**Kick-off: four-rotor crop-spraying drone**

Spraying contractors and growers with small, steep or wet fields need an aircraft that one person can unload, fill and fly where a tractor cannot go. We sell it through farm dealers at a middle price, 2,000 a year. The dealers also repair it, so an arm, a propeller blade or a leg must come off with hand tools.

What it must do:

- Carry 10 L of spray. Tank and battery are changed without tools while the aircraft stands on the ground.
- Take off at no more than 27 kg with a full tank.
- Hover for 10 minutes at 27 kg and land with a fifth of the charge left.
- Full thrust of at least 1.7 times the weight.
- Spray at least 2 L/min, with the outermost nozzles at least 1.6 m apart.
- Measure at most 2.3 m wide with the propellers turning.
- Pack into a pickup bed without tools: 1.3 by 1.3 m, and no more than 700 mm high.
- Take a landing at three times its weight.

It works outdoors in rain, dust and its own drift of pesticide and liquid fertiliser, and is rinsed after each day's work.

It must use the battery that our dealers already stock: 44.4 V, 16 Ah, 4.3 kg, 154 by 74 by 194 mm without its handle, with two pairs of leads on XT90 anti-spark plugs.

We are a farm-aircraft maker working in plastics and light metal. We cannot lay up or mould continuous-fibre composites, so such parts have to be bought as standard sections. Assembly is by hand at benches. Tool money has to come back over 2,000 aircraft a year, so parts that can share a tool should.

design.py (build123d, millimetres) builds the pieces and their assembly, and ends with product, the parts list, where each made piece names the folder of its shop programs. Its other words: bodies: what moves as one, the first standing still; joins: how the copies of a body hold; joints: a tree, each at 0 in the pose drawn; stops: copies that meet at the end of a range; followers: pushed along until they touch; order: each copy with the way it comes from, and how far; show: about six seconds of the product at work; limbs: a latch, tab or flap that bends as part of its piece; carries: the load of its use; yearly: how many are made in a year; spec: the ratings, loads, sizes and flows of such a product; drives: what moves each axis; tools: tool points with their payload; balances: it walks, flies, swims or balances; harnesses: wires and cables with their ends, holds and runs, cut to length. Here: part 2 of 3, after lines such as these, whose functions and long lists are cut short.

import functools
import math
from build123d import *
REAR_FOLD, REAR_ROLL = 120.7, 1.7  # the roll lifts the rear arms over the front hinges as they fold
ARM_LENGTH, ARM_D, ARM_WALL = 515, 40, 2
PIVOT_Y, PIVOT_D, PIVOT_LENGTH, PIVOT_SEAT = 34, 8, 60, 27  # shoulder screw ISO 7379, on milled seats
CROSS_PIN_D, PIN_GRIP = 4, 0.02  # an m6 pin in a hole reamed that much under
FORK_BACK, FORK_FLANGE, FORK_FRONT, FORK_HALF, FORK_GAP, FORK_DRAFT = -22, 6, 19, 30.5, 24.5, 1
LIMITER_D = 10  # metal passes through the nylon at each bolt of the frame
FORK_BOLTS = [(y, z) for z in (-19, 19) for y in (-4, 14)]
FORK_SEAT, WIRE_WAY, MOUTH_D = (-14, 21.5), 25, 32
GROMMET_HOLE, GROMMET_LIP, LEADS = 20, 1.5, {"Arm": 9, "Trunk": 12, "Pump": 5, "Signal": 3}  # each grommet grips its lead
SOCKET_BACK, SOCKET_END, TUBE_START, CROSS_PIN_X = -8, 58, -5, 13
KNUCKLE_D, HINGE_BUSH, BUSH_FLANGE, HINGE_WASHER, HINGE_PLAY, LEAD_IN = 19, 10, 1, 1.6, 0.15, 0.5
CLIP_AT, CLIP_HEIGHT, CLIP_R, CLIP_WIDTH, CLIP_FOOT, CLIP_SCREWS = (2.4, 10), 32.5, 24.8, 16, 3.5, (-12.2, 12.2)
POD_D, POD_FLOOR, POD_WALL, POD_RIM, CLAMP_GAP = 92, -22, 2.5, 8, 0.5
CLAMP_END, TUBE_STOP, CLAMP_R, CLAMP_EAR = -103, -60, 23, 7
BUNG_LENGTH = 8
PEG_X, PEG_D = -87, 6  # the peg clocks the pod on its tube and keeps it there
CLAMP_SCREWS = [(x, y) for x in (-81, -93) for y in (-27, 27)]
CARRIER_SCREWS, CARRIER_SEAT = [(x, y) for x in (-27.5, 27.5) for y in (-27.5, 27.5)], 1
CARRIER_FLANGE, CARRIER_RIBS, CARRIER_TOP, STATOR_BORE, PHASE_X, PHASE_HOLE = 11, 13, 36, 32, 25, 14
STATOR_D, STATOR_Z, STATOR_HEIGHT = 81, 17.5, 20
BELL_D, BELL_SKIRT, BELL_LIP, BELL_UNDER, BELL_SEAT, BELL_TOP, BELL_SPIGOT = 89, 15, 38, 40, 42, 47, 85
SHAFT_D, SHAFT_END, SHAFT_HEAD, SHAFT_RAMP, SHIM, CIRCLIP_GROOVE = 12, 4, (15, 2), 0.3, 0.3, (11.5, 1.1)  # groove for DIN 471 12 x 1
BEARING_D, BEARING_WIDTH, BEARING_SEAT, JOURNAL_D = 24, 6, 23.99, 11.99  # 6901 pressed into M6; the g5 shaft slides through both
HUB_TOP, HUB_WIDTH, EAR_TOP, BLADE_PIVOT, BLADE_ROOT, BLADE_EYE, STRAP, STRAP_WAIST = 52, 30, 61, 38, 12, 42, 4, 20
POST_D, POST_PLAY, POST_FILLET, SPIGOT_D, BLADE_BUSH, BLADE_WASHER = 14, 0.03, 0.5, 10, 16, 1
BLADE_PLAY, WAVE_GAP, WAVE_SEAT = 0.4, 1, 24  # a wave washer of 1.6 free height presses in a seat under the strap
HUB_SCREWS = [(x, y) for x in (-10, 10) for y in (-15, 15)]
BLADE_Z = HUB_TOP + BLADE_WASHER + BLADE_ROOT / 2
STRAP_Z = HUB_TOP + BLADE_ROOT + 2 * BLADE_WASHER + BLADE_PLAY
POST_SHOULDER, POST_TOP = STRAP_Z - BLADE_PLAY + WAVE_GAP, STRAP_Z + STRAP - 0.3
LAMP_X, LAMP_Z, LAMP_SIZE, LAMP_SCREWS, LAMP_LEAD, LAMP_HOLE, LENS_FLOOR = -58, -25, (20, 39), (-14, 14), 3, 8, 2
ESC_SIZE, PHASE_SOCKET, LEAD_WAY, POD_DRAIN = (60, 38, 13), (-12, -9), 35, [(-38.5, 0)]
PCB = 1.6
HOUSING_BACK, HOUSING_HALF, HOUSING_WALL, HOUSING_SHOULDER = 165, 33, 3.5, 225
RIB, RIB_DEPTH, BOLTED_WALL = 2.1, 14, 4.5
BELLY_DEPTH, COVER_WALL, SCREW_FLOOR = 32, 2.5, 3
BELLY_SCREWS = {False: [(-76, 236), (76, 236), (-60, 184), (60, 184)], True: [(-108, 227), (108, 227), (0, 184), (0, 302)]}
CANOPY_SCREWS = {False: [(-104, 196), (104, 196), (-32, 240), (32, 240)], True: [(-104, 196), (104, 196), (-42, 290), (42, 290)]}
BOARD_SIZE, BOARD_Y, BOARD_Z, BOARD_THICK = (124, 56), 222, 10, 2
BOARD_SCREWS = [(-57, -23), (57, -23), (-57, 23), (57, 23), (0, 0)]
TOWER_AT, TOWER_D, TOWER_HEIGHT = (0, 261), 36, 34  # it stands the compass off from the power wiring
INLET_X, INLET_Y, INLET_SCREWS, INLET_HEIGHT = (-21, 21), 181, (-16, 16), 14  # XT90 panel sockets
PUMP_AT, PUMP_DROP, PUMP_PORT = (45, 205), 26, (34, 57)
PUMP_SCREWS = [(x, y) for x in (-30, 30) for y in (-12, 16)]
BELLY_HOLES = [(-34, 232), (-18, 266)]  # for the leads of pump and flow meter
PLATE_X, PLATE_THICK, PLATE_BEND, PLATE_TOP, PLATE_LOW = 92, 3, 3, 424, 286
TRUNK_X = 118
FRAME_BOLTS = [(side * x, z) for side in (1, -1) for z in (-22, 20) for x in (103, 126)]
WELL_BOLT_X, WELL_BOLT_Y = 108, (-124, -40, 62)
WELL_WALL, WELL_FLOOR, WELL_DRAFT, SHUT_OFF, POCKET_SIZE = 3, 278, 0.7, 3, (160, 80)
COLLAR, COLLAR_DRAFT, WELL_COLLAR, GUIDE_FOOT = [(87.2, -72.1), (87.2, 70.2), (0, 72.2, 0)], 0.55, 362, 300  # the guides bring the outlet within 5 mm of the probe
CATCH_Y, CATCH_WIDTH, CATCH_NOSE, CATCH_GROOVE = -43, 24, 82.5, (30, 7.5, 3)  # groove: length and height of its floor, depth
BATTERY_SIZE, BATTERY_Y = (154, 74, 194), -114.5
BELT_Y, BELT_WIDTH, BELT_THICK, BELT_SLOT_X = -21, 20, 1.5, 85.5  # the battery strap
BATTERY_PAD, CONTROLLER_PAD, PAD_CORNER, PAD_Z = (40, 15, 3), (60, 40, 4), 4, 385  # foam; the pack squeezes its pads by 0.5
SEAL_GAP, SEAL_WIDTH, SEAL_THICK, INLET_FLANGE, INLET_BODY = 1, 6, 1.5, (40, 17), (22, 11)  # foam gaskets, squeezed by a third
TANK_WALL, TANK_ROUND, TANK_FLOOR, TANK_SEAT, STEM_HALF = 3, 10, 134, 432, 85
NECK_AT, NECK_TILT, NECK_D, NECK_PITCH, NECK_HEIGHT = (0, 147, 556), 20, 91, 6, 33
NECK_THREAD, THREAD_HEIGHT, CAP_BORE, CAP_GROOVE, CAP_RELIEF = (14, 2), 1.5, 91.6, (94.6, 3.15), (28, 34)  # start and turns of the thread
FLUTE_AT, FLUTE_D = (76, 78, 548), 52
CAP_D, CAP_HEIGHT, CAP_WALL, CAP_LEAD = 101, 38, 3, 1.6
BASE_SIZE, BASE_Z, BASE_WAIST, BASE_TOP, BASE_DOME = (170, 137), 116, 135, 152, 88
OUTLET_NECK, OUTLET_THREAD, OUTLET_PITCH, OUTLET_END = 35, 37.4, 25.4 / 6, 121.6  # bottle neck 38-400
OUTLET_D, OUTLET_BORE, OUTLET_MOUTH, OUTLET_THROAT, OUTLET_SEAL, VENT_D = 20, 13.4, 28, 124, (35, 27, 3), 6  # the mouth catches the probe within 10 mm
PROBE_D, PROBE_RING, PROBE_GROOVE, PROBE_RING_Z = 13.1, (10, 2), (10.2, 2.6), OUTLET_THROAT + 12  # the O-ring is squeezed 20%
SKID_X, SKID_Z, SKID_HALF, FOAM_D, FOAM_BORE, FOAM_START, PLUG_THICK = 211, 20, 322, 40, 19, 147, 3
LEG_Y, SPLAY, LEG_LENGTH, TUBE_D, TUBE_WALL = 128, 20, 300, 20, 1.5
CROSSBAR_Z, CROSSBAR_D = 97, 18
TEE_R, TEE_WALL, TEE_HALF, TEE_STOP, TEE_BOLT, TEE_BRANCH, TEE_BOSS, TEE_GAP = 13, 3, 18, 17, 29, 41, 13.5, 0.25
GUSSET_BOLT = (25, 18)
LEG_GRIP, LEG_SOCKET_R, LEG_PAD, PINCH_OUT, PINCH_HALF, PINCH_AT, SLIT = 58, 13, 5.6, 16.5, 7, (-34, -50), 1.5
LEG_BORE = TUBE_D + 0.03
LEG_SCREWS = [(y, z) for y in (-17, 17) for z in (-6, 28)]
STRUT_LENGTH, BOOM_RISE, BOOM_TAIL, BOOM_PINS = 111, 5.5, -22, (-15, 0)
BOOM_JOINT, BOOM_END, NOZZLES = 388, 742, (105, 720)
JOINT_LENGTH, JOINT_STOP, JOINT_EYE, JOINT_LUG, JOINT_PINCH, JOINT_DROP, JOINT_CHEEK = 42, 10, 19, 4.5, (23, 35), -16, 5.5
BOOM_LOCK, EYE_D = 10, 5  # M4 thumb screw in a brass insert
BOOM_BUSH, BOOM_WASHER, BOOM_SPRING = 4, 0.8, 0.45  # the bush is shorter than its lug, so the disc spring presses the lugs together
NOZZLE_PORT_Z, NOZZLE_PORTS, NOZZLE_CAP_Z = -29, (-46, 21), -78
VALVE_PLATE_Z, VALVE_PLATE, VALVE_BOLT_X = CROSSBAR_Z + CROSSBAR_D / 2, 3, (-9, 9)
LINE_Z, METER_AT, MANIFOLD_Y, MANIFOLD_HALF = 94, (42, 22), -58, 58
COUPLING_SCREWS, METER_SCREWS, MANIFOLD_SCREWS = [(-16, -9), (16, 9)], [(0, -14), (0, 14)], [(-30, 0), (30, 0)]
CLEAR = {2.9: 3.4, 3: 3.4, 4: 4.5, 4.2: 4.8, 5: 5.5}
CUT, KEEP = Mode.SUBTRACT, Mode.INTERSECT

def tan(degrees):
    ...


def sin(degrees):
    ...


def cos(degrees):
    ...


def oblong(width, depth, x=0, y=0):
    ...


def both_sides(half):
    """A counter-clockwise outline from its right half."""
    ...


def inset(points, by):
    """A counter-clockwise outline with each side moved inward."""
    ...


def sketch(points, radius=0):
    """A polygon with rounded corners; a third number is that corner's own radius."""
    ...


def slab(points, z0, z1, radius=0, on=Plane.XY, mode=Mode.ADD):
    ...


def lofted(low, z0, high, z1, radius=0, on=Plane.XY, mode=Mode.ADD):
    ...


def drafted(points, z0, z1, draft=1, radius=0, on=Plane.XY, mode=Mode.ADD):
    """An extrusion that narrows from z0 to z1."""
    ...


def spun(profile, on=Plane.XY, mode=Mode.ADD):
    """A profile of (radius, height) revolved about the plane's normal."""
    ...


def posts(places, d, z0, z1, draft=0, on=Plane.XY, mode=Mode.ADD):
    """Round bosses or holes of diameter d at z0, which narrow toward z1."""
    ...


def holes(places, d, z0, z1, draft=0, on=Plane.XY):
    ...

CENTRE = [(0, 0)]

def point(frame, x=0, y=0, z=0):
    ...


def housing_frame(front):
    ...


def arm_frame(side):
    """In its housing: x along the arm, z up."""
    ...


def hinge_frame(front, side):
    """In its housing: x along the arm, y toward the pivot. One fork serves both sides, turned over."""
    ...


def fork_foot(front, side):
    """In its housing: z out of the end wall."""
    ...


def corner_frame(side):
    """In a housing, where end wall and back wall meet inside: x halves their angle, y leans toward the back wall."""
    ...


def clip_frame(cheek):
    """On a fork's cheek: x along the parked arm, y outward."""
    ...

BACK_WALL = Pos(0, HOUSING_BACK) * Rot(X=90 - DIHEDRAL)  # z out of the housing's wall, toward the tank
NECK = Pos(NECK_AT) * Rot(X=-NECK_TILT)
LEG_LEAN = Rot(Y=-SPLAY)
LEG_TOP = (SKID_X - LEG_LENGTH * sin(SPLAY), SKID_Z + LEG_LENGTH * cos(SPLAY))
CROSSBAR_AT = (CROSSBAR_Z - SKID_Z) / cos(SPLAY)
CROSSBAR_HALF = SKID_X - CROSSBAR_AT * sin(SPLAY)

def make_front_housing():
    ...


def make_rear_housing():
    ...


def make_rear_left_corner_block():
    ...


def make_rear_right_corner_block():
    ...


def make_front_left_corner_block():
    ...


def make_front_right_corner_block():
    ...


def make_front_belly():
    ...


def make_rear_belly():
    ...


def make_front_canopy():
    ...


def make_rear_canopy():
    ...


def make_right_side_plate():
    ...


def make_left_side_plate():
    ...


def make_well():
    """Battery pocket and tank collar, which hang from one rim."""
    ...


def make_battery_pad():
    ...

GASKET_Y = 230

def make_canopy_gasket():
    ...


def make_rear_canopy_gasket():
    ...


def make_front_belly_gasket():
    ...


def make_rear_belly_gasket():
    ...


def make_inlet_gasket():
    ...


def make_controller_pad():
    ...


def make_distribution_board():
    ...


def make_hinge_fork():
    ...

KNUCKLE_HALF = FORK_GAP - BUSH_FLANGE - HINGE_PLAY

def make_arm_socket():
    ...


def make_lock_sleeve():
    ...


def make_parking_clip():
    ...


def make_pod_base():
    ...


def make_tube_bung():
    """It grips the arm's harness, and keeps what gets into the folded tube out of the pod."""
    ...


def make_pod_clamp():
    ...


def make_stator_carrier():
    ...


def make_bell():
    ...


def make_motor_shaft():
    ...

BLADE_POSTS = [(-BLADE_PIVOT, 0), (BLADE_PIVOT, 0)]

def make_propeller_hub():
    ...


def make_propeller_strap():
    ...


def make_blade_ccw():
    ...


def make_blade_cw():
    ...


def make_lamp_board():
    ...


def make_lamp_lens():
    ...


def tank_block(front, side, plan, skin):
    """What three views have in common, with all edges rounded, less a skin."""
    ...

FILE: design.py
@functools.cache
def tank_form(skin=0, beyond=0):
    """beyond: how far both necks go on past their finished ends."""
    stem = tank_block([(26, TANK_FLOOR), (78, 140), (STEM_HALF, 168), (STEM_HALF, 470)],
                      [(-52, 110), (52, 110), (73, 175), (73, 480), (-73, 480), (-73, 175)], [(0, -70), (90, -68), (90, 68), (0, 70)], skin)
    head = tank_block([(0, TANK_SEAT - 88.5 * tan(1.2)), (116, TANK_SEAT + 27.5 * tan(1.2)), (76, 518), (46, 548), (0, 550)],
                      [(-80, 420), (135, 420), (208, 474), (208, 527), (118, 559), (-40, 559), (-80, 515)], [(0, -75), (120, -72), (120, 110), (50, 202), (0, 204)], skin)
    with BuildPart() as handle:
        slab(inset([(-72, 480), (70, 480), (54, 608, 16 - skin), (-70, 608, 16 - skin)], skin), -30, 30, on=Plane.YZ)
        slab(inset([(-42, 515), (30, 515), (26, 590, 8 + skin), (-42, 590, 8 + skin)], -skin), -30, 30, on=Plane.YZ, mode=CUT)
        slab(inset(both_sides([(27, 470), (14, 620)]), skin), -100, 100, on=Plane.XZ, mode=KEEP)
        fillet([e for e in handle.edges() if abs(e.center().X) > 5 and e.bounding_box().max.Z > 560], 7 - skin)
    with BuildPart() as spout:
        posts(CENTRE, NECK_D - 2 * skin, -45, NECK_HEIGHT + beyond, on=Plane(NECK))
    with BuildPart() as form:
        add(head)
        for limb, blend in ((stem, 1.5), (handle.part, 2.5), (spout.part, 1.5)):
            add(limb)
            fillet(form.edges(Select.NEW), blend + skin)
        for side in (1, -1):  # a flute across each shoulder
            holes(CENTRE, FLUTE_D + 2 * skin, -60, 60, on=Plane((side * FLUTE_AT[0], *FLUTE_AT[1:]), (side, 0, 1), (side, 0, -1)))
        length, height, depth = CATCH_GROOVE
        for side in (1, -1):  # grooves for the well's catches
            drafted(inset(oblong(length, height, CATCH_Y, GUIDE_FOOT + 1.5), -skin * tan(27.5)), side * (STEM_HALF - depth - skin), side * (STEM_HALF + 1), -35, 2 + skin / 2, on=Plane.YZ, mode=CUT)
        posts(CENTRE, OUTLET_NECK - 2 * skin, OUTLET_END - beyond, TANK_FLOOR + 5)
        if skin:
            fillet(form.edges(Select.NEW), 2.5 + skin)
    return form.part


def thread_turns(section, turns, start=NECK_THREAD[0], pitch=NECK_PITCH, d=NECK_D):
    """Turns of a neck's thread about z, from its section in (radius, height)."""
    with BuildPart() as turn:
        with BuildLine() as line:
            Helix(pitch, pitch, d / 2)
        sweep(Plane.XZ * sketch(section), line.line, is_frenet=True)
    return [Pos(0, 0, start + pitch * k) * turn.part for k in turns]


def outlet_turns(turns, play=0):
    r, crest = OUTLET_NECK / 2 - 0.4, OUTLET_THREAD / 2 + play
    return thread_turns([(r, -1.25 - play), (crest, -0.4 - play), (crest, 0.4 + play), (r, 1.25 + play)], turns, OUTLET_END + 2.6, OUTLET_PITCH, OUTLET_NECK)


def threaded_tank(beyond=0):
    r, form, outlet = NECK_D / 2, tank_form(0, beyond), outlet_turns([0])
    beads = thread_turns([(r - 0.4, -1.6), (r + THREAD_HEIGHT, -0.9), (r + THREAD_HEIGHT, 0.9), (r - 0.4, 1.6)], range(NECK_THREAD[1]))
    with BuildPart() as tank:
        add([form, *outlet])
        posts(CENTRE, OUTLET_THREAD, TANK_FLOOR - 2, TANK_FLOOR + 1)  # this collar centres the base
        for bead in beads:
            add(NECK * bead)
    return tank.part


def make_tank():
    outside, inside = threaded_tank(), tank_form(TANK_WALL, 1)
    with BuildPart() as tank:
        add(outside)
        add(inside, mode=CUT)
    return tank.part


def cap_moulding():
    roof = CAP_HEIGHT - CAP_WALL
    with BuildPart() as rib:
        lofted(oblong(2.6, 3.4, CAP_D / 2 - 1.1), 2, oblong(2, 2.6, CAP_D / 2 - 1.3), roof - 1)
    with BuildPart() as cap:
        spun([(0, roof), (CAP_BORE / 2 - 0.45, roof), (CAP_BORE / 2 - 0.1, 2), (CAP_D / 2 - 0.6, 2), (CAP_D / 2 - 1, CAP_HEIGHT, 2), (0, CAP_HEIGHT)])
        with PolarLocations(0, 24):
            add(rib.part)
        holes(CENTRE, VENT_D, roof, CAP_HEIGHT)
    return cap.part


def make_filler_cap():
    moulding, (low, high), (root, half) = cap_moulding(), CAP_RELIEF, (v / 2 for v in CAP_GROOVE)
    grooves = thread_turns([(44, -half), (root, -half), (root, half), (44, half)], range(-3, 3))
    with BuildPart() as cap:
        add(moulding)
        spun([(0, 2), (root + 0.1, 2), (CAP_BORE / 2, 2 + CAP_LEAD), (CAP_BORE / 2, low - CAP_LEAD), (root + 0.1, low), (root + 0.1, high), (0, high)], mode=CUT)
        for groove in grooves:
            add(groove, mode=CUT)
    return cap.part


GASKET = (NECK_D + 0.2, 78, 2.5)


def make_cap_gasket():
    return ring(*GASKET)


BASE_GAPS = [(Plane.XZ, 35), (Plane.YZ, 28)]


def base_gap(half):
    return both_sides([(half - 1, BASE_WAIST), (half + 1, BASE_TOP + 1)])


def make_tank_base():
    wall = COVER_WALL
    with BuildPart() as base:
        drafted(oblong(*BASE_SIZE), BASE_TOP, BASE_Z, 1, 11)
        drafted(inset(oblong(*BASE_SIZE), wall), BASE_TOP, BASE_Z + wall, 1, 11 - wall, mode=CUT)
        for on, half in BASE_GAPS:  # leaves four upright corners
            slab(base_gap(half), -100, 100, on=on, mode=CUT)
        posts(CENTRE, BASE_DOME, BASE_Z, TANK_FLOOR, 20)
        holes(CENTRE, BASE_DOME - 2 * wall, BASE_Z, TANK_FLOOR - wall, 20)  # room for fingers round the outlet
        holes(CENTRE, OUTLET_THREAD + 0.4, TANK_FLOOR - wall, TANK_FLOOR)
        holes([(x, y) for x in (-60, 60) for y in (-45, 45)], 8, BASE_Z, BASE_Z + wall)  # drains
    return base.part


# ---------------------------------------------------------------- landing gear and boom

LEG_PAD_X = PLATE_X + PLATE_THICK - LEG_TOP[0]
PINCH_PLACES = [tuple(point(LEG_LEAN, PINCH_OUT, 0, t)[::2]) for t in PINCH_AT]
SAW_D, SAW_OUT, SAW_END = 50, 32, -32


@functools.cache
def leg_socket_casting():
    """Origin at the top of the leg's tube."""
    def leaning(points):
        return [(*point(LEG_LEAN, p[0], 0, p[1])[::2], *p[2:]) for p in points]
    leg, pad = Plane(LEG_LEAN), [(LEG_PAD_X - 0.9, -14), (LEG_PAD_X + LEG_PAD, -14), (LEG_PAD_X + LEG_PAD, 36), (LEG_PAD_X - 0.9, 36)]
    with BuildPart() as socket:
        spun([(0, 4.5), (LEG_SOCKET_R, 2.5, 2), (LEG_SOCKET_R, 1 - LEG_GRIP), (9, -LEG_GRIP), (0, -LEG_GRIP)], leg)
        for side in (1, -1):
            lofted(pad, 0, inset(pad, 0.6), side * 23, on=Plane.XZ)
            drafted([(LEG_PAD_X + 3, -3), (10.5, 5), (LEG_PAD_X + 3, 35)], 0, side * 3, 2, on=Plane.XZ)
            for t in PINCH_AT:
                drafted(leaning([(8, t - 4.5), (PINCH_OUT + 4.5, t - 4.5, 3), (PINCH_OUT + 4.5, t + 4.5, 3), (8, t + 4.5)]), 0, side * PINCH_HALF, 2, on=Plane.XZ)
            holes(PINCH_PLACES, 3.1, side * PINCH_HALF, 0, 2, Plane.XZ)
        holes(CENTRE, TUBE_D - 0.6, -LEG_GRIP, -0.5, 0.8, leg)
    return socket.part


def make_leg_socket():
    casting = leg_socket_casting()
    with BuildPart() as socket:
        add(casting)
        split(bisect_by=Plane.YZ.offset(LEG_PAD_X))
        holes(CENTRE, LEG_BORE, -LEG_GRIP, 0, on=Plane(LEG_LEAN))
        with BuildSketch(Plane(LEG_LEAN * Plane.XZ.location)):
            with Locations((SAW_OUT, SAW_END - 30)):
                SlotCenterToCenter(60, SAW_D, rotation=90)
        extrude(amount=SLIT / 2, both=True, mode=CUT)
        holes(PINCH_PLACES, CLEAR[4], 0, PINCH_HALF, on=Plane.XZ)
        holes(PINCH_PLACES, 4, 0, -PINCH_HALF, on=Plane.XZ)
        holes(LEG_SCREWS, 4, LEG_PAD_X, LEG_PAD_X + LEG_PAD, on=Plane.YZ)
    return socket.part


def tee_bolts(angle, pinned=False):
    return [(TEE_BOLT * cos(angle), TEE_BOLT * sin(angle)), GUSSET_BOLT if pinned else (0, 0)]


@functools.cache
def tee_half(angle, branch_d=TUBE_D, run=(-TEE_HALF, TEE_HALF), pinned=False):
    """Half of a sleeve along x, and of a socket that leaves it at that angle. Bolts along z draw two halves onto the tubes."""
    branch, bolts, r = Plane((0, 0, 0), (0, 0, 1), (cos(angle), sin(angle), 0)), tee_bolts(angle, pinned), branch_d / 2 + TEE_WALL - 0.2
    with BuildPart() as half:
        spun([(0, run[0]), (9, run[0]), (TEE_R, run[0] + 1), (TEE_R, run[1] - 1), (9, run[1]), (0, run[1])], Plane.YZ)
        spun([(0, 0), (r, 0), (r, TEE_BRANCH - 1), (r - 4, TEE_BRANCH), (0, TEE_BRANCH)], branch)
        for bolt in bolts:
            posts([bolt], 10.5, 0, TEE_BOSS, 2)
        if pinned:
            slab([(12, 8), (run[1] - 2, 8), (run[1] - 2, 14), (20, 35)], 0, 2.8)
        split(bisect_by=Plane.XY.offset(TEE_GAP))
        holes(CENTRE, TUBE_D, *run, on=Plane.YZ)
        spun([(0, 0), (branch_d / 2 - 1.2, 0), (branch_d / 2 - 1.2, TEE_STOP - 0.3), (branch_d / 2, TEE_STOP), (branch_d / 2, TEE_BRANCH), (0, TEE_BRANCH)], branch, CUT)
        holes(bolts, CLEAR[4] + 0.3, 0, TEE_BOSS, 0.6)
        if pinned:
            holes([(x, 0) for x in BOOM_PINS], 5.1, 15, -15, on=Plane.XZ)
    return half.part


def mirrored(half):
    with BuildPart() as other:
        add(half)
        mirror(about=Plane.YZ, mode=Mode.REPLACE)
    return other.part


CROSSBAR_ANGLE, BRACKET_ANGLE = 90 - SPLAY, 90 - SPLAY + BOOM_RISE


def make_skid_tee_half():
    return tee_half(90)


def make_crossbar_tee_half_a():
    return tee_half(CROSSBAR_ANGLE, CROSSBAR_D, (-TEE_HALF, TEE_HALF + 4))


def make_crossbar_tee_half_b():
    return mirrored(make_crossbar_tee_half_a())


def make_boom_bracket_half_a():
    return tee_half(BRACKET_ANGLE, run=(BOOM_TAIL, 44), pinned=True)


def make_boom_bracket_half_b():
    return mirrored(make_boom_bracket_half_a())


# Tubes along z: diameter, from, to, and the cross holes along x and along y
TUBES = {"leg": (TUBE_D, TEE_STOP, LEG_LENGTH, [TEE_BOLT], [CROSSBAR_AT]),
         "skid": (TUBE_D, -SKID_HALF, SKID_HALF, [-LEG_Y, 0, LEG_Y], []),
         "strut": (TUBE_D, TEE_STOP, STRUT_LENGTH - TEE_STOP, [TEE_BOLT], [STRUT_LENGTH - TEE_BOLT]),
         "crossbar": (CROSSBAR_D, TEE_STOP + 0.5 - CROSSBAR_HALF, CROSSBAR_HALF - TEE_STOP - 0.5, VALVE_BOLT_X, [TEE_BOLT - CROSSBAR_HALF, CROSSBAR_HALF - TEE_BOLT])}


def tube(d, start, end, along_x=(), along_y=(), wall=TUBE_WALL, hole=CLEAR[4]):
    with BuildPart() as length:
        with BuildSketch(Plane.XY.offset(start)):
            Circle(d / 2)
            Circle(d / 2 - wall, mode=CUT)
        extrude(amount=end - start)
        for on, heights in ((Plane.YZ, along_x), (Plane.XZ, along_y)):
            if heights:
                holes([(0, z) for z in heights], hole, -d, d, on=on)
    return length.part


def make_leg():
    return tube(*TUBES["leg"])


def make_skid():
    return tube(*TUBES["skid"])


def make_boom_strut():
    return tube(*TUBES["strut"])


def make_crossbar():
    return tube(*TUBES["crossbar"])


def make_skid_sleeve():
    return ring(FOAM_D, FOAM_BORE, SKID_HALF - FOAM_START)


def make_skid_plug():
    bore = TUBE_D / 2 - TUBE_WALL
    with BuildPart() as plug:
        spun([(0, 0), (5.2, 0), (5.5, -14), (bore - 0.6, -14), (bore + 0.05, -12), (bore + 0.2, 0), (FOAM_D / 2 - 0.5, 0), (FOAM_D / 2 - 1, PLUG_THICK, 1.5), (0, PLUG_THICK)])
    return plug.part


def joint_bore():
    r = TUBE_D / 2
    return [(r - 1.4, 0), (r - 1.2, JOINT_STOP), (r, JOINT_STOP), (r, JOINT_LENGTH - 0.6), (r + 0.6, JOINT_LENGTH)]


@functools.cache
def boom_joint_moulding():
    with BuildPart() as half:
        spun([(0, 0), (TEE_R, 0), (TEE_R, JOINT_LENGTH - 1), (10, JOINT_LENGTH), (0, JOINT_LENGTH)], Plane.YZ)
        for side in (1, -1):  # one eye above the middle and one below, so that two like halves lap
            eye = [(0.5, 11), (24, 11), (4, JOINT_EYE + 5.5, 4), (-5.5, JOINT_EYE + 5.5, 5), (-5.5, JOINT_EYE - 5.5, 5), (0.5, JOINT_EYE - 5.5)]
            drafted([(p[0], side * p[1], *p[2:]) for p in eye][::side], 0, side * JOINT_LUG, 1)
        for x in JOINT_PINCH:
            drafted(oblong(9, 2 * JOINT_CHEEK + 0.2, x), -8, JOINT_DROP - 4.5, 0.6, 1)
        spun([(0, 0), *joint_bore(), (0, JOINT_LENGTH)], Plane.YZ, CUT)
        drafted(oblong(30, 2, JOINT_LENGTH - 12), JOINT_DROP - 5, -8, 1, mode=CUT)
        holes([(0, JOINT_EYE)], 4.2, 0, JOINT_LUG)
        holes([(0, -JOINT_EYE)], EYE_D, 0, -JOINT_LUG)
    return half.part


def make_boom_joint():
    moulding = boom_joint_moulding()
    with BuildPart() as half:
        add(moulding)
        holes([(x, JOINT_DROP) for x in JOINT_PINCH], CLEAR[3], -8, 8, on=Plane.XZ)
    return half.part


def valve_plate_layout():
    edge = both_sides([(16, -LEG_Y - 9, 4), (16, -84, 6), (40, -68, 4), (54, -10, 6), (54, 44, 6), (16, 56, 6), (16, LEG_Y + 9, 4)])
    units = [*COUPLING_SCREWS, *((METER_AT[0] + x, METER_AT[1] + y) for x, y in METER_SCREWS), *((x, MANIFOLD_Y + y) for x, y in MANIFOLD_SCREWS)]
    return edge, units, [(x, end * LEG_Y) for end in (1, -1) for x in VALVE_BOLT_X]


PROBE_HOLE = 15


def make_valve_plate():
    edge, units, bolts = valve_plate_layout()
    with BuildPart() as plate:
        slab(edge, 0, VALVE_PLATE)
        holes(units + bolts, CLEAR[4], 0, VALVE_PLATE)
        holes(CENTRE, PROBE_HOLE, 0, VALVE_PLATE)
    return plate.part


# ---------------------------------------------------------------- bought parts

def ring(outside, bore, height):
    with BuildPart() as part:
        with BuildSketch():
            Circle(outside / 2)
            if bore:
                Circle(bore / 2, mode=CUT)
        extrude(amount=height)
    return part.part


def hexagon(flats):
    return [(flats / 2 / cos(30) * cos(60 * k), flats / 2 / cos(30) * sin(60 * k)) for k in range(6)]


@functools.cache
def screw(d, length, head="cap"):
    across, high, key = {"cap": {3: (5.5, 3, 2.5), 4: (7, 4, 3), 5: (8.5, 5, 4)}, "button": {4: (7.6, 2.2, 2.5)}, "pan": {2.9: (5.5, 2.4, 1.8), 4.2: (8, 3.5, 2.6)}}[head][d]
    tip = 0.8 * d if head == "pan" else 0.12 * d
    crown = [(across / 2, high, 0.1 * d)] if head == "cap" else [(across / 2, 0.3 * high), (across / 3, high, 1)]
    with BuildPart() as part:
        spun([(0, -length), (d * (0.1 if head == "pan" else 0.38), -length), (d / 2, tip - length), (d / 2, 0), (across / 2, 0), *crown, (0, high)])
        slab(hexagon(key), 0.45 * high, high, mode=CUT)
    return part.part


@functools.cache
def lock_nut(d):
    flats, body, high = {3: (5.5, 2.4, 4), 4: (7, 3.2, 5), 5: (8, 4.7, 6.2), 6: (10, 5.2, 7)}[d]
    with BuildPart() as nut:
        slab(hexagon(flats), 0, body)
        spun([(0, 0), (flats / 2, 0), (0.6 * flats, 0.08 * flats), (0.6 * flats, body - 0.08 * flats), (flats / 2, body), (0, body)], mode=KEEP)
        posts(CENTRE, flats - 0.4, body, high, 17)
        holes(CENTRE, d, 0, high)
    return nut.part


def make_hinge_pin():
    r, end = PIVOT_D / 2 - 0.015, -PIVOT_LENGTH
    with BuildPart() as pin:
        spun([(0, end - 11), (2.4, end - 11), (3, end - 10.4), (3, end - 2), (2.3, end - 1.4), (2.3, end), (r - 0.2, end), (r, end + 0.2), (r, 0), (6.5, 0), (6.5, 5.5, 0.6), (0, 5.5)])
        slab(hexagon(4), 2.2, 5.5, mode=CUT)
    return pin.part


def make_hinge_bush():
    bore, r = PIVOT_D / 2 + 0.01, HINGE_BUSH / 2
    with BuildPart() as bush:
        spun([(bore, -9), (r - 0.4, -9), (r, -8.2), (r, 0), (7.5, 0), (7.5, BUSH_FLANGE), (bore, BUSH_FLANGE, 0.5)])
    return bush.part


def make_disc_spring():
    """Unloaded: the nut presses it 0.15 flatter."""
    with BuildPart() as disc:
        spun([(2.1, 0.2), (4, 0), (4, 0.4), (2.1, 0.6)])
    return disc.part


def ring_pin(grip):
    """A 4 mm pin with a pull ring, and a sprung ball behind its grip."""
    with BuildPart() as pin:
        spun([(0, -grip - 4), (1.4, -grip - 4), (2, -grip - 3), (2, 0), (3.5, 0), (3.5, 5), (0, 5)])
        with Locations((0, 1.3, -grip - 1.2)):
            Sphere(1.2)
        with Locations(Plane.XZ * Pos(0, 12.2)):
            Torus(9.5, 0.8)
    return pin.part


def make_boom_lock_screw():
    with BuildPart() as thumb_screw:
        spun([(0, -BOOM_LOCK), (1.5, -BOOM_LOCK), (2, 0.5 - BOOM_LOCK), (2, 0), (5.5, 0), (5.5, 6, 0.8), (0, 6)])
    return thumb_screw.part


def make_boom_lock_insert():
    with BuildPart() as insert:
        posts(CENTRE, EYE_D, -4, 0)
        holes(CENTRE, 4, -4, 0)
    return insert.part


def arm_tube(roll):
    """roll: the angle between the cross pin at the hinge and the hole for the pod's peg."""
    length = tube(ARM_D, TUBE_START, ARM_LENGTH + TUBE_STOP, wall=ARM_WALL)
    with BuildPart() as arm:
        add(length)
        holes([(0, CROSS_PIN_X)], CROSS_PIN_D, -ARM_D, ARM_D, on=Plane(Rot(Z=roll) * Plane.XZ.location))
        holes([(0, ARM_LENGTH + PEG_X)], PEG_D + 0.1, 0, ARM_D, on=Plane.XZ)
    return arm.part


def make_inner_boom_tube():
    return tube(TUBE_D, BOOM_TAIL, BOOM_JOINT - JOINT_STOP, along_y=BOOM_PINS, wall=1, hole=4.2)


def make_outer_boom_tube():
    return tube(TUBE_D, BOOM_JOINT + JOINT_STOP, BOOM_END, wall=1)


def make_motor_stator():
    r, top = STATOR_D / 2, STATOR_Z + STATOR_HEIGHT
    with BuildPart() as stator:
        spun([(STATOR_BORE / 2, STATOR_Z), (29, STATOR_Z), (30, STATOR_Z - 3), (38, STATOR_Z - 3), (39, STATOR_Z), (r, STATOR_Z), (r, top), (39, top), (38, top + 1.6),
              (30, top + 1.6), (29, top), (27, top), (27, STATOR_Z + 5), (19, STATOR_Z + 5), (19, CARRIER_TOP), (STATOR_BORE / 2, CARRIER_TOP)])
        with BuildSketch(Plane.XY.offset(STATOR_Z)):
            with PolarLocations(r, 36):
                Rectangle(2.4, 1.6)
            with PolarLocations(23, 9, 36, 324):  # air passes between the spokes
                Circle(3.75)
        extrude(amount=STATOR_HEIGHT, mode=CUT)
    return stator.part


def make_motor_rotor():
    inner, magnets = BELL_SPIGOT / 2 + 0.02, STATOR_D / 2 + 0.5
    with BuildPart() as rotor:
        spun([(inner, BELL_SKIRT), (BELL_D / 2, BELL_SKIRT), (BELL_D / 2, BELL_SEAT - 1), (BELL_D / 2 - 0.8, BELL_SEAT), (inner + 0.3, BELL_SEAT), (inner, BELL_SEAT - 0.3),
              (inner, STATOR_Z + STATOR_HEIGHT), (magnets, STATOR_Z + STATOR_HEIGHT), (magnets, STATOR_Z), (inner, STATOR_Z)])
    return rotor.part


def snap_bush(hole, panel, wall=0.7):
    """Its head lies on z = 0, and two barbs catch behind the panel."""
    r = hole / 2
    with BuildPart() as barbs:
        spun([(r - wall, -panel - 1.4), (r, -panel - 1.4), (r + 0.35, -panel), (r - wall, -panel)])
        slab(oblong(2 * hole, 2.4), -panel - 2, 0, mode=KEEP)
    with BuildPart() as bush:
        spun([(r - wall, -panel - 1.4), (r, -panel - 1.4), (r, 0), (r + wall - 0.2, 0), (r + wall - 0.2, wall + 0.1), (r - wall, wall + 0.1, wall - 0.2)])
        add(barbs.part)
    return bush.part


def make_wave_washer():
    """Three waves, at the fitted height and two tenths into the washer that they press."""
    thick, rise = 0.25, WAVE_GAP + 0.2 - 0.25
    with BuildPart() as washer:
        for start in (0, 120, 240):
            loft([Rot(Z=a) * Pos(9.3, 0, -thick / 2 - rise * sin(1.5 * a) ** 2) * (Plane.XZ * sketch(oblong(3.4, thick))) for a in range(start, start + 121, 10)])
    return washer.part


def make_circlip():
    with BuildPart() as clip:
        posts([(-0.3, 0)], 15, 0, 1)
        slab(oblong(3.6, 7, 7.2), 0, 1, 1)
        holes(CENTRE, CIRCLIP_GROOVE[0], 0, 1)
        slab(oblong(6, 1, 8), 0, 1, mode=CUT)
        holes([(7.3, -2), (7.3, 2)], 1.7, 0, 1)
    return clip.part


def module(width, depth, height):
    with BuildPart() as case:
        slab(oblong(width, depth), 0, height, 4)
        chamfer(case.edges().group_by(Axis.Z)[-1], 1)
    return case.part


def make_speed_controller():
    case, top = module(*ESC_SIZE), ESC_SIZE[2]
    with BuildPart() as controller:
        add(case)
        slab(oblong(21, 8, PHASE_SOCKET[0], PHASE_SOCKET[1] - 4), top, top + 10, 1)  # MR60 socket for the motor
    return controller.part


def make_satellite_receiver():
    with BuildPart() as puck:
        spun([(0, 0), (24, 0), (24, 14, 5), (0, 14)])
    return puck.part


def make_battery():
    width, depth, height = BATTERY_SIZE
    with BuildPart() as pack:
        slab(oblong(width, depth), 0, height)
        fillet(pack.edges(), 5)
        loop = both_sides([(58, height - 3, 0), (36, height + 16, 20)])  # webbing handle, over the pack's centre of mass
        extrude(Plane.XZ * (sketch(loop) - Pos(0, -2) * sketch(loop)), 9, both=True)
        for foot, middle, tip in (((25, -1), (45, 21), (66, 32)), ((-14, -1), (-28, 27), (-62, 34))):  # balance leads with their plugs
            lead = Edge.make_three_point_arc(*((x, 26, height + z) for x, z in (foot, middle, tip)))
            sweep(Plane(lead @ 0, (0, 1, 0), lead % 0) * sketch(oblong(11, 2.4), 1), lead)
            slab(oblong(18, 5.5), -1, 9, on=Plane(lead @ 1, (0, 1, 0), lead % 1))
    return pack.part


def make_battery_strap():
    """Over the pack, down through the well's rim and under the pocket."""
    half, top = BATTERY_SIZE[0] / 2, WELL_FLOOR + WELL_WALL + BATTERY_SIZE[2]
    inside = both_sides([(POCKET_SIZE[0] / 2 + 1.3, WELL_FLOOR), (BELT_SLOT_X - 1.2, PLATE_TOP + WELL_WALL), (half - 0.6, top)])
    with BuildPart() as strap:
        slab(inset(inside, -BELT_THICK), -BELT_WIDTH / 2, BELT_WIDTH / 2, 5 + BELT_THICK, Plane.XZ)
        slab([(28, top), (70, top), (70, top + 9, 2), (50, top + 9, 2)], -BELT_WIDTH / 2 - 1, BELT_WIDTH / 2 + 1, on=Plane.XZ)  # cam buckle
        slab(inside, -BELT_WIDTH, BELT_WIDTH, 5, Plane.XZ, CUT)
    return strap.part


def make_battery_inlet():
    with BuildPart() as inlet:  # XT90 panel socket
        slab(oblong(*INLET_BODY), -6, INLET_HEIGHT, 1.5)
        slab(oblong(*INLET_FLANGE), 0, 3, 4)
        holes([(x, 0) for x in INLET_SCREWS], 3.2, 0, 3)
    return inlet.part


def grommet(bore):
    """Slit, so that it closes round a finished lead. Its outer lip lies on z = 0."""
    r, low = GROMMET_HOLE / 2, -BOLTED_WALL
    with BuildPart() as part:
        spun([(bore / 2, low - GROMMET_LIP, 0.8), (r + GROMMET_LIP, low - GROMMET_LIP, 0.8), (r + GROMMET_LIP, low), (r, low), (r, 0),
              (r + GROMMET_LIP, 0), (r + GROMMET_LIP, GROMMET_LIP, 0.8), (bore / 2, GROMMET_LIP, 0.8)])
    return part.part


FORWARD = Plane((0, 0, 0), (1, 0, 0), (0, 1, 0))


def make_pump():
    """Its shaft lies along y, its feet on top; push-in elbows point down from both sides of the head."""
    x, y = PUMP_PORT
    with BuildPart() as pump:
        spun([(0, -48), (16, -48), (17, -45), (23, -45, 2), (23, 26), (0, 26)], FORWARD)
        slab(oblong(46, 46), 26, 70, 8, FORWARD)
        posts(CENTRE, 30, 70, 75, on=FORWARD)
        slab(oblong(24, 40, 0, 2), 16, PUMP_DROP - 3)
        slab(oblong(72, 40, 0, 2), PUMP_DROP - 3, PUMP_DROP, 4)
        posts([(y, 0)], 15, -x - 4, x + 4, on=Plane.YZ)
        posts([(-x, y)], 19, 9, -24)
        posts([(x, y)], 16, 9, -24)
        holes([(-x, y), (x, y)], 6, 2, -24)
        holes([(y, 0)], 7, -x - 2, x + 2, on=Plane.YZ)
        holes(PUMP_SCREWS, CLEAR[4.2], PUMP_DROP - 3, PUMP_DROP)
        spun([(0, -48), (3.03, -48), (3.03, -38.1), (14.4, -38.1), (14.4, 0.1), (3.03, 0.1), (3.03, 20), (0, 20)], FORWARD, CUT)
    return pump.part


def make_pump_rotor():
    with BuildPart() as rotor:
        spun([(0, -47), (3, -47), (3, -38), (14, -38), (14, 0), (3, 0), (3, 19), (0, 19)], FORWARD)
    return rotor.part


SEAL_SEAT = OUTLET_END - 0.75 * OUTLET_SEAL[2]  # the ring is squeezed by a quarter when the cap's rim meets the tank's base


def make_tank_outlet():
    """A cap for the tank's lower neck, with funnel, valve and strainer. Its valve shuts 6 mm before the probe's ring leaves the bore."""
    r, bore, skirt, rim = OUTLET_D / 2, OUTLET_BORE / 2, OUTLET_NECK / 2 + 0.2, TANK_FLOOR - COVER_WALL
    grooves = outlet_turns([0, 1], 0.1)
    with BuildPart() as outlet:
        spun([(bore, OUTLET_THROAT), (OUTLET_MOUTH / 2, BASE_Z), (21.5, BASE_Z, 1), (21.5, rim), (skirt, rim), (skirt, SEAL_SEAT), (OUTLET_SEAL[1] / 2 - 0.2, SEAL_SEAT), (r, OUTLET_THROAT),
              (r, 162), (0, 162), (0, 160), (bore, 160)])
        for groove in grooves:
            add(groove, mode=CUT)
        with BuildSketch(Plane.XY.offset(BASE_Z + 1)):  # grip ribs
            with PolarLocations(22, 8, 20):
                Rectangle(3, 3)
        extrude(amount=rim - BASE_Z - 1)
        for on in (Plane.XZ, Plane.YZ):  # strainer windows
            slab(oblong(5, 14, 0, 150), -15, 15, on=on, mode=CUT)
    return outlet.part


SUCTION = Pos(0, 0, LINE_Z) * Rot(Z=120)  # x out of the coupling's port

def make_probe_seal():
    with BuildPart() as seal:
        Torus(sum(PROBE_RING) / 2, PROBE_RING[1] / 2)
    return seal.part


def make_vent_valve():
    """It lets air into the tank, and no liquid out."""
    r = VENT_D / 2
    with BuildPart() as valve:
        spun([(1.5, 1), (1.5, -5), (0.2, -10), (0.9, -10), (r + 0.5, -CAP_WALL - 1), (r + 0.5, -CAP_WALL), (r, -CAP_WALL), (r, 0), (r + 1.5, 0), (r + 1.5, 1, 0.5)])
    return valve.part


def make_tank_coupling():
    r, tip, (root, half) = PROBE_D / 2, PROBE_RING_Z + 7, (v / 2 for v in PROBE_GROOVE)
    groove = [(r, PROBE_RING_Z - half), (root, PROBE_RING_Z - half), (root, PROBE_RING_Z + half), (r, PROBE_RING_Z + half)]
    with BuildPart() as coupling:  # its probe opens the valve in the tank's outlet
        spun([(0, LINE_Z - 11), (12, LINE_Z - 11), (12, VALVE_PLATE_Z), (r, VALVE_PLATE_Z), *groove, (r, tip - 4), (4.2, tip), (0, tip)])
        posts(CENTRE, 19, 0, 32, on=Plane(SUCTION * Plane.YZ.location))
        slab(oblong(48, 12), VALVE_PLATE_Z - 7, VALVE_PLATE_Z, 5, Plane.XY.rotated((0, 0, 30)))
        holes(CENTRE, 7, LINE_Z - 4, tip)
        holes(CENTRE, 7.5, 0, 32, on=Plane(SUCTION * Plane.YZ.location))
        holes(COUPLING_SCREWS, 4, VALVE_PLATE_Z - 7, VALVE_PLATE_Z)
    return coupling.part


def make_flow_meter():
    top = VALVE_PLATE_Z - LINE_Z
    with BuildPart() as meter:
        slab(oblong(30, 40), -12, top, 10)
        posts(CENTRE, 15, -30, 30, on=FORWARD)
        holes(CENTRE, 6, -30, 30, on=FORWARD)
        holes(METER_SCREWS, 4, top - 8.2, top)
    return meter.part


def make_manifold():
    top = VALVE_PLATE_Z - LINE_Z
    with BuildPart() as manifold:
        slab(oblong(2 * MANIFOLD_HALF - 12, 18), -9, top, 3)
        posts(CENTRE, 13, -MANIFOLD_HALF, MANIFOLD_HALF, on=Plane.YZ)
        posts([(METER_AT[0], 0)], 14, 0, 16, on=FORWARD)
        holes(CENTRE, 4.5, -MANIFOLD_HALF, MANIFOLD_HALF, on=Plane.YZ)
        holes([(METER_AT[0], 0)], 6, -3, 16, on=FORWARD)
        holes(MANIFOLD_SCREWS, 4, top - 8.2, top)
    return manifold.part


def nozzle_holder(through):
    """Boom clamp, hose ports, body and the drip valve on its slanted branch."""
    valve = Plane((0, 0, -42), (0, 1, 0), (-1, 0, -0.85))
    with BuildPart() as holder:
        spun([(0, -11), (14, -11), (17.5, -6), (17.5, 6), (14, 11), (0, 11)], Plane.YZ)
        spun([(0, -12), (8, -12), (8, -21), (9.5, -22), (9.5, NOZZLE_CAP_Z), (8, NOZZLE_CAP_Z), (8, NOZZLE_CAP_Z - 10), (0, NOZZLE_CAP_Z - 10)])
        posts([(0, NOZZLE_PORT_Z)], 12, *NOZZLE_PORTS, on=Plane.YZ)
        spun([(0, 0), (8.5, 0), (8.5, 27), (14, 28), (14, 41), (9, 42), (9, 48), (0, 48)], valve)
        holes(CENTRE, TUBE_D, -12, 12, on=Plane.YZ)
        holes([(0, NOZZLE_PORT_Z)], 4, NOZZLE_PORTS[0], NOZZLE_PORTS[1] if through else 0, on=Plane.YZ)
        holes(CENTRE, 5, NOZZLE_PORT_Z + 3, NOZZLE_CAP_Z - 10)
    return holder.part


def make_nozzle_cap():
    with BuildPart() as cap:
        spun([(0, 0), (9.7, 0), (9.7, 7), (13, 7, 1), (13, -18, 3), (8, -21), (6, -29, 2), (0, -29)])
        slab(oblong(32, 4), -14, -1, 1.5)
        spun([(0, 0), (8, 0), (8, -10), (2.5, -10), (2.5, -24), (0.8, -26), (0.8, -29), (0, -29)], mode=CUT)
        slab(oblong(16, 1.2), -29, -27, mode=CUT)  # the fan spreads along the boom
    return cap.part


# ---------------------------------------------------------------- places

def spots(frame, places, z=0, turned=False):
    """A place for each (x, y) at height z of a frame, upright or upside down."""
    return [frame * Pos(x, y, z) * Rot(X=180 * turned) for x, y in places]


def each(frames, places=CENTRE, z=0, turned=False):
    return [place for frame in frames for place in spots(frame, places, z, turned)]


def behind(frames):
    return [frame * Rot(Y=180) for frame in frames]


ALONG_X = Plane.YZ.location
# Name, housing, side of that housing, hand (+1 turns counter-clockwise from above), angle of the blades to the arm
ARMS = [("rear left", False, 1, 1, 30), ("rear right", False, -1, -1, 35), ("front left", True, -1, -1, -5), ("front right", True, 1, 1, -55)]
REAR, FRONT = HOUSINGS = [housing_frame(False), housing_frame(True)]
HINGES = [HOUSINGS[front] * hinge_frame(front, side) for _, front, side, _, _ in ARMS]
ARM_ROOTS = [HOUSINGS[front] * arm_frame(side) for _, front, side, _, _ in ARMS]
PODS = [root * Pos(ARM_LENGTH) for root in ARM_ROOTS]
PIVOTS = [hinge * Pos(0, PIVOT_Y) * Rot(X=90 + 90 * arm[2]) for hinge, arm in zip(HINGES, ARMS)]  # z up
ROTORS = [pod * Rot(Z=arm[4]) for pod, arm in zip(PODS, ARMS)]
BLADES = [rotor * Rot(Z=turn) * Pos(BLADE_PIVOT, 0, BLADE_Z) for rotor in ROTORS for turn in (0, 180)]
CLIPS = [hinge * clip_frame(-side if front else side) for hinge, (_, front, side, _, _) in zip(HINGES, ARMS)]
FORK_FEET = [HOUSINGS[front] * fork_foot(front, side) for _, front, side, _, _ in ARMS]
LAMPS = each(PODS, [(LAMP_X, 0)], LAMP_Z, True)
BOARDS = [housing * Pos(0, BOARD_Y, BOARD_Z) * Rot(Y=180) for housing in HOUSINGS]
BACK_WALLS = [housing * BACK_WALL for housing in HOUSINGS]
LEFT_WAYS, RIGHT_WAYS = ([wall * Pos(side * turn * TRUNK_X) for wall, turn in zip(BACK_WALLS, (-1, 1))] for side in (-1, 1))
BELLY_RIMS = each(HOUSINGS, z=-HOUSING_HALF - SEAL_GAP)
WELL_BOLTS = [(side * WELL_BOLT_X, y) for side in (1, -1) for y in WELL_BOLT_Y]
DECK = FRONT * Pos(0, 0, HOUSING_HALF)
INLETS = spots(REAR, [(x, INLET_Y) for x in INLET_X], HOUSING_HALF + SEAL_GAP)
BELLY_FLOOR = BELLY_RIMS[1] * Pos(0, 0, -BELLY_DEPTH)
PUMP_WAY, METER_WAY = spots(BELLY_FLOOR, BELLY_HOLES, turned=True)
PUMP = BELLY_FLOOR * Pos(*PUMP_AT, -PUMP_DROP)
CONTROLLER, RADIO, POWER = spots(DECK, [(0, 210), (-62, 240), (62, 240)])
SATELLITE = DECK * Pos(*TOWER_AT, TOWER_HEIGHT)
BATTERY = Pos(0, BATTERY_Y, WELL_FLOOR + WELL_WALL)

SIDES = [Location(), Rot(Z=180)]  # right, left
GEAR = [side * Pos(SKID_X, 0, SKID_Z) * LEG_LEAN for side in SIDES]  # z up the legs, y along the skid
LEG_ENDS = [(0, -LEG_Y), (0, LEG_Y)]
LEGS = each(GEAR, LEG_ENDS)
LEG_SOCKETS = each([side * Pos(LEG_TOP[0], 0, LEG_TOP[1]) for side in SIDES], LEG_ENDS)
SKID_TEES = [place * ALONG_X for place in LEGS + GEAR]
CROSSBAR_TEES = [leg * Plane((0, 0, CROSSBAR_AT), (0, 0, 1), (0, -1, 0)).location for leg in LEGS]
SKID_ENDS = [gear * Rot(X=turn) for gear in GEAR for turn in (90, -90)]
BOOMS = [gear * Pos(0, 0, STRUT_LENGTH) * Rot(Y=SPLAY - BOOM_RISE) for gear in GEAR]
BRACKETS = [boom * Rot(X=-90) for boom in BOOMS]
JOINTS = [boom * Pos(BOOM_JOINT) * Rot(Z=turn) for boom in BOOMS for turn in (180, 0)]
BOOM_PIVOTS, BOOM_LOCKS = ([boom * Pos(BOOM_JOINT, ahead * side * JOINT_EYE) for boom, side in zip(BOOMS, (1, -1))] for ahead in (1, -1))
INNER_NOZZLES, TIP_NOZZLES = (each(BOOMS, [(x, 0)]) for x in NOZZLES)
TEE_BOLTS = each(SKID_TEES, tee_bolts(90)) + each(CROSSBAR_TEES, tee_bolts(CROSSBAR_ANGLE)) + each(BRACKETS, tee_bolts(BRACKET_ANGLE, True))
PINCHES = each([joint * Plane.XZ.location for joint in JOINTS], [(x, JOINT_DROP) for x in JOINT_PINCH])
METER, MANIFOLD = Pos(*METER_AT, LINE_Z), Pos(0, MANIFOLD_Y, LINE_Z)
_, VALVE_SCREWS, VALVE_BOLTS = valve_plate_layout()

# Fasteners: standard and places. Each goes in along its own -z.
FASTENERS = {
    "Fork bolt": ("ISO4762 M5x18", each(FORK_FEET, FORK_BOLTS, FORK_FLANGE)),
    "Frame bolt": ("ISO4762 M5x16", each(BACK_WALLS, FRAME_BOLTS, PLATE_THICK)),
    "Hinge nut": ("ISO7040 M6", each(PIVOTS, z=-PIVOT_LENGTH / 2 - HINGE_WASHER, turned=True)),
    "Well bolt": ("ISO7380 M4x12", spots(Location(), WELL_BOLTS, PLATE_TOP + WELL_WALL)),
    "Well nut": ("ISO10511 M4", spots(Location(), WELL_BOLTS, PLATE_TOP - PLATE_THICK, True)),
    "Clip screw": ("ISO7380 M4x8", each(CLIPS, [(x, 0) for x in CLIP_SCREWS], CLIP_FOOT)),
    "Belly screw": ("TAPPING 4.2x16", [p for front in (False, True) for p in spots(BELLY_RIMS[front], BELLY_SCREWS[front], -SCREW_FLOOR, True)]),
    "Canopy screw": ("TAPPING 4.2x16", [p for front in (False, True) for p in spots(HOUSINGS[front], CANOPY_SCREWS[front], HOUSING_HALF + SEAL_GAP + SCREW_FLOOR)]),
    "Pump screw": ("TAPPING 4.2x16", spots(PUMP, PUMP_SCREWS, PUMP_DROP - 3, True)),
    "Board screw": ("TAPPING 2.9x9.5", each(BOARDS, BOARD_SCREWS, BOARD_THICK)),
    "Inlet screw": ("TAPPING 2.9x13", each(INLETS, [(x, 0) for x in INLET_SCREWS], 3)),
    "Leg socket screw": ("ISO7380 M4x8", each([socket * ALONG_X for socket in LEG_SOCKETS], LEG_SCREWS, LEG_PAD_X - PLATE_THICK, True)),
    "Leg pinch screw": ("ISO4762 M4x14", each([socket * Plane.XZ.location for socket in LEG_SOCKETS], PINCH_PLACES, PINCH_HALF)),
    "Tee bolt": ("ISO7380 M4x35", each(TEE_BOLTS, z=TEE_BOSS)),
    "Tee nut": ("ISO10511 M4", each(TEE_BOLTS, z=-TEE_BOSS, turned=True)),
    "Valve plate bolt": ("ISO7380 M4x30", spots(Location(), VALVE_BOLTS, VALVE_PLATE_Z + VALVE_PLATE)),
    "Valve plate nut": ("ISO10511 M4", spots(Location(), VALVE_BOLTS, VALVE_PLATE_Z - CROSSBAR_D, True)),
    "Valve screw": ("ISO7380 M4x10", spots(Location(), VALVE_SCREWS, VALVE_PLATE_Z + VALVE_PLATE)),
    "Boom pinch bolt": ("ISO4762 M3x16", each(PINCHES, z=JOINT_CHEEK + 0.05)),
    "Boom pinch nut": ("ISO10511 M3", each(PINCHES, z=-JOINT_CHEEK - 0.05, turned=True)),
    "Boom pivot bolt": ("ISO7380 M4x20", each(BOOM_PIVOTS, z=JOINT_LUG)),
    "Boom pivot nut": ("ISO10511 M4", each(BOOM_PIVOTS, z=-JOINT_LUG - BOOM_WASHER - BOOM_SPRING, turned=True)),
    "Clamp screw": ("ISO4762 M4x14", each(PODS, CLAMP_SCREWS, CLAMP_EAR)),
    "Carrier screw": ("ISO4762 M3x12", each(PODS, CARRIER_SCREWS, CARRIER_SEAT, True)),
    "Lens screw": ("ISO4762 M3x8", each(LAMPS, [(0, y) for y in LAMP_SCREWS], PCB + LENS_FLOOR)),
    "Hub screw": ("ISO4762 M3x20", each(ROTORS, HUB_SCREWS, EAR_TOP)),
    "Blade screw": ("ISO4762 M5x16", each(ROTORS, BLADE_POSTS, STRAP_Z + STRAP + 1)),
}


def fasteners(name, piece):
    return [place * piece for place in FASTENERS[name][1]]


def on_pocket_walls():
    """On the four walls of the battery's pocket, z toward its middle."""
    return [Pos(0, BATTERY_Y, PLATE_TOP + WELL_WALL) * Rot(Z=90 * k) * Pos(POCKET_SIZE[k % 2] / 2) * Rot(Y=WELL_DRAFT) * Pos(0, 0, PAD_Z - PLATE_TOP - WELL_WALL) * Rot(Z=180) * ALONG_X for k in range(4)]


def copies(places, piece):
    return [place * piece for place in places]


if __name__ == "__main__":
    assembly = Compound(children=[
        REAR * make_rear_housing(),  # Rear housing-1
        FRONT * make_front_housing(),  # Front housing-1
        BELLY_RIMS[0] * make_rear_belly(),  # Rear belly cover-1
        BELLY_RIMS[1] * make_front_belly(),  # Front belly cover-1
        REAR * Pos(0, GASKET_Y, -HOUSING_HALF - SEAL_THICK) * make_rear_belly_gasket(),  # Rear belly gasket-1
        FRONT * Pos(0, GASKET_Y, -HOUSING_HALF - SEAL_THICK) * make_front_belly_gasket(),  # Front belly gasket-1
        REAR * Pos(0, GASKET_Y, HOUSING_HALF) * make_rear_canopy_gasket(),  # Rear canopy gasket-1
        REAR * Pos(0, 0, HOUSING_HALF + SEAL_GAP) * make_rear_canopy(),  # Rear canopy-1
        DECK * Pos(0, GASKET_Y) * make_canopy_gasket(),  # Canopy gasket-1
        DECK * Pos(0, 0, SEAL_GAP) * make_front_canopy(),  # Front canopy-1
        Pos(PLATE_X) * ALONG_X * make_right_side_plate(),  # Right side plate-1
        SIDES[1] * Pos(PLATE_X) * ALONG_X * make_left_side_plate(),  # Left side plate-1
        Location() * make_well(),  # Well-1
        *copies(on_pocket_walls(), make_battery_pad()),  # Battery pad
        BATTERY * make_battery(),  # Battery-1
        Pos(0, BATTERY_Y + BELT_Y) * make_battery_strap(),  # Battery strap-1
        *copies(INLETS, make_battery_inlet()),  # Battery inlet
        *copies(each(INLETS, z=-SEAL_GAP), make_inlet_gasket()),  # Inlet gasket
        *copies(BOARDS, make_distribution_board()),  # Distribution board
        CONTROLLER * make_controller_pad(),  # Controller pad-1
        CONTROLLER * Pos(0, 0, 4) * module(68, 44, 16),  # Flight controller-1
        SATELLITE * make_satellite_receiver(),  # Satellite receiver-1
        RADIO * module(30, 44, 12),  # Radio receiver-1
        POWER * module(30, 44, 14),  # Power module-1
        PUMP_WAY * grommet(LEADS["Pump"]),  # Pump grommet-1
        *copies(FORK_FEET, grommet(LEADS["Arm"])),  # Arm grommet
        *copies(LEFT_WAYS, grommet(LEADS["Trunk"])),  # Trunk grommet
        *copies([*RIGHT_WAYS, METER_WAY], grommet(LEADS["Signal"])),  # Signal grommet
        *copies(HINGES, make_hinge_fork()),  # Hinge fork
        REAR * corner_frame(1) * make_rear_left_corner_block(),  # Rear left corner block-1
        REAR * corner_frame(-1) * make_rear_right_corner_block(),  # Rear right corner block-1
        FRONT * corner_frame(-1) * make_front_left_corner_block(),  # Front left corner block-1
        FRONT * corner_frame(1) * make_front_right_corner_block(),  # Front right corner block-1
        *copies(each(BACK_WALLS, FRAME_BOLTS, -BOLTED_WALL), ring(LIMITER_D + 0.05, 5.3, BOLTED_WALL)),  # Compression limiter
        *copies([hinge * ALONG_X * Pos(0, 0, SOCKET_BACK) * Rot(X=180) for hinge in HINGES], snap_bush(MOUTH_D, TUBE_START - SOCKET_BACK, 1.5)),  # Socket bush
        *copies(HINGES, make_arm_socket()),  # Arm socket
        *copies([hinge * Pos(0, PIVOT_Y) * Rot(X=turn) * Pos(0, 0, KNUCKLE_HALF) for hinge in HINGES for turn in (0, 180)], make_hinge_bush()),  # Hinge bush
        *copies(each(PIVOTS, z=PIVOT_LENGTH / 2), make_hinge_pin()),  # Hinge pin
        *copies(each(PIVOTS, z=-PIVOT_LENGTH / 2, turned=True), ring(12, 6.4, HINGE_WASHER)),  # Hinge washer
        *copies([hinge * ALONG_X for hinge in HINGES], make_lock_sleeve()),  # Lock sleeve
        ARM_ROOTS[0] * ALONG_X * arm_tube(-REAR_ROLL),  # Rear left arm tube-1
        ARM_ROOTS[1] * ALONG_X * arm_tube(REAR_ROLL),  # Rear right arm tube-1
        *copies([root * ALONG_X for root in ARM_ROOTS[2:]], arm_tube(0)),  # Arm tube
        *copies(each(HINGES, [(CROSS_PIN_X, 0)], -22.5), ring(CROSS_PIN_D, 0, 45)),  # Cross pin
        *copies(CLIPS, make_parking_clip()),  # Parking clip
        *copies([pod * ALONG_X * Pos(0, 0, TUBE_STOP - BUNG_LENGTH) for pod in PODS], make_tube_bung()),  # Tube bung
        *copies(PODS, make_pod_base()),  # Pod base
        *copies(PODS, make_pod_clamp()),  # Pod clamp
        *copies(each(PODS, z=POD_FLOOR + POD_WALL), make_speed_controller()),  # Speed controller
        *copies(PODS, make_stator_carrier()),  # Stator carrier
        *copies([pod * Pos(PHASE_X, 0, CARRIER_FLANGE) * Rot(Z=90) for pod in PODS], snap_bush(PHASE_HOLE, CARRIER_FLANGE - POD_RIM)),  # Lead bush
        *copies(each(PODS, [(LAMP_X + LAMP_LEAD, 0)], -CLAMP_R, True), snap_bush(LAMP_HOLE, CLAMP_R - LEAD_WAY / 2)),  # Lamp bush
        *copies(PODS, make_motor_stator()),  # Motor stator
        *copies(ROTORS, make_motor_rotor()),  # Motor rotor
        *copies([pod * Pos(0, 0, z) for pod in PODS for z in (POD_RIM, CARRIER_TOP - BEARING_WIDTH)], ring(BEARING_D, 16.2, BEARING_WIDTH)),  # Bearing outer ring
        *copies([pod * Pos(0, 0, z) for pod in PODS for z in (POD_RIM, CARRIER_TOP - BEARING_WIDTH)], ring(15.8, SHAFT_D, BEARING_WIDTH)),  # Bearing inner ring
        *copies(each(PODS, z=POD_RIM + BEARING_WIDTH), ring(15, SHAFT_D + 0.1, CARRIER_TOP - POD_RIM - 2 * BEARING_WIDTH)),  # Bearing spacer
        *copies(ROTORS, make_bell()),  # Bell
        *copies(ROTORS, make_motor_shaft()),  # Motor shaft
        *copies(each(ROTORS, z=POD_RIM - SHIM - CIRCLIP_GROOVE[1]), make_circlip()),  # Circlip
        *copies(each(ROTORS, z=POD_RIM - SHIM), ring(15, SHAFT_D + 0.1, SHIM)),  # Shaft shim
        *copies(ROTORS, make_propeller_hub()),  # Propeller hub
        *copies(each(ROTORS, z=STRAP_Z), make_propeller_strap()),  # Propeller strap
        *copies([place for k, place in enumerate(BLADES) if ARMS[k // 2][3] > 0], make_blade_ccw()),  # Propeller blade CCW
        *copies([place for k, place in enumerate(BLADES) if ARMS[k // 2][3] < 0], make_blade_cw()),  # Propeller blade CW
        *copies(each(BLADES, z=-BLADE_ROOT / 2), ring(BLADE_BUSH, POST_D, BLADE_ROOT)),  # Blade bush
        *copies([blade * Pos(0, 0, z) for blade in BLADES for z in (-BLADE_ROOT / 2 - BLADE_WASHER, BLADE_ROOT / 2)], ring(HUB_WIDTH, 15, BLADE_WASHER)),  # Friction washer
        *copies(each(BLADES, z=POST_SHOULDER - BLADE_Z), make_wave_washer()),  # Wave washer
        *copies(each(ROTORS, BLADE_POSTS, STRAP_Z + STRAP), ring(15, 5.3, 1)),  # Strap washer
        *copies(LAMPS, make_lamp_board()),  # Lamp board
        *copies(each(LAMPS, z=PCB), make_lamp_lens()),  # Lamp lens
        Location() * make_tank(),  # Tank-1
        NECK * make_filler_cap(),  # Filler cap-1
        NECK * Pos(0, 0, CAP_HEIGHT - CAP_WALL - GASKET[2]) * make_cap_gasket(),  # Cap gasket-1
        NECK * Pos(0, 0, CAP_HEIGHT) * make_vent_valve(),  # Vent valve-1
        Location() * make_tank_base(),  # Tank base-1
        Location() * make_tank_outlet(),  # Tank outlet-1
        Pos(0, 0, SEAL_SEAT) * ring(*OUTLET_SEAL),  # Outlet seal-1
        *copies(LEG_SOCKETS, make_leg_socket()),  # Leg socket
        *copies(LEGS, make_leg()),  # Leg
        *copies(SKID_ENDS[::2], make_skid()),  # Skid
        *copies(SKID_TEES + behind(SKID_TEES), make_skid_tee_half()),  # Skid tee half
        *copies(CROSSBAR_TEES, make_crossbar_tee_half_a()),  # Crossbar tee half A
        *copies(behind(CROSSBAR_TEES), make_crossbar_tee_half_b()),  # Crossbar tee half B
        *copies([place * Rot(Y=90) for place in spots(Location(), LEG_ENDS, CROSSBAR_Z)], make_crossbar()),  # Crossbar
        *copies(each(SKID_ENDS, z=FOAM_START), make_skid_sleeve()),  # Skid sleeve
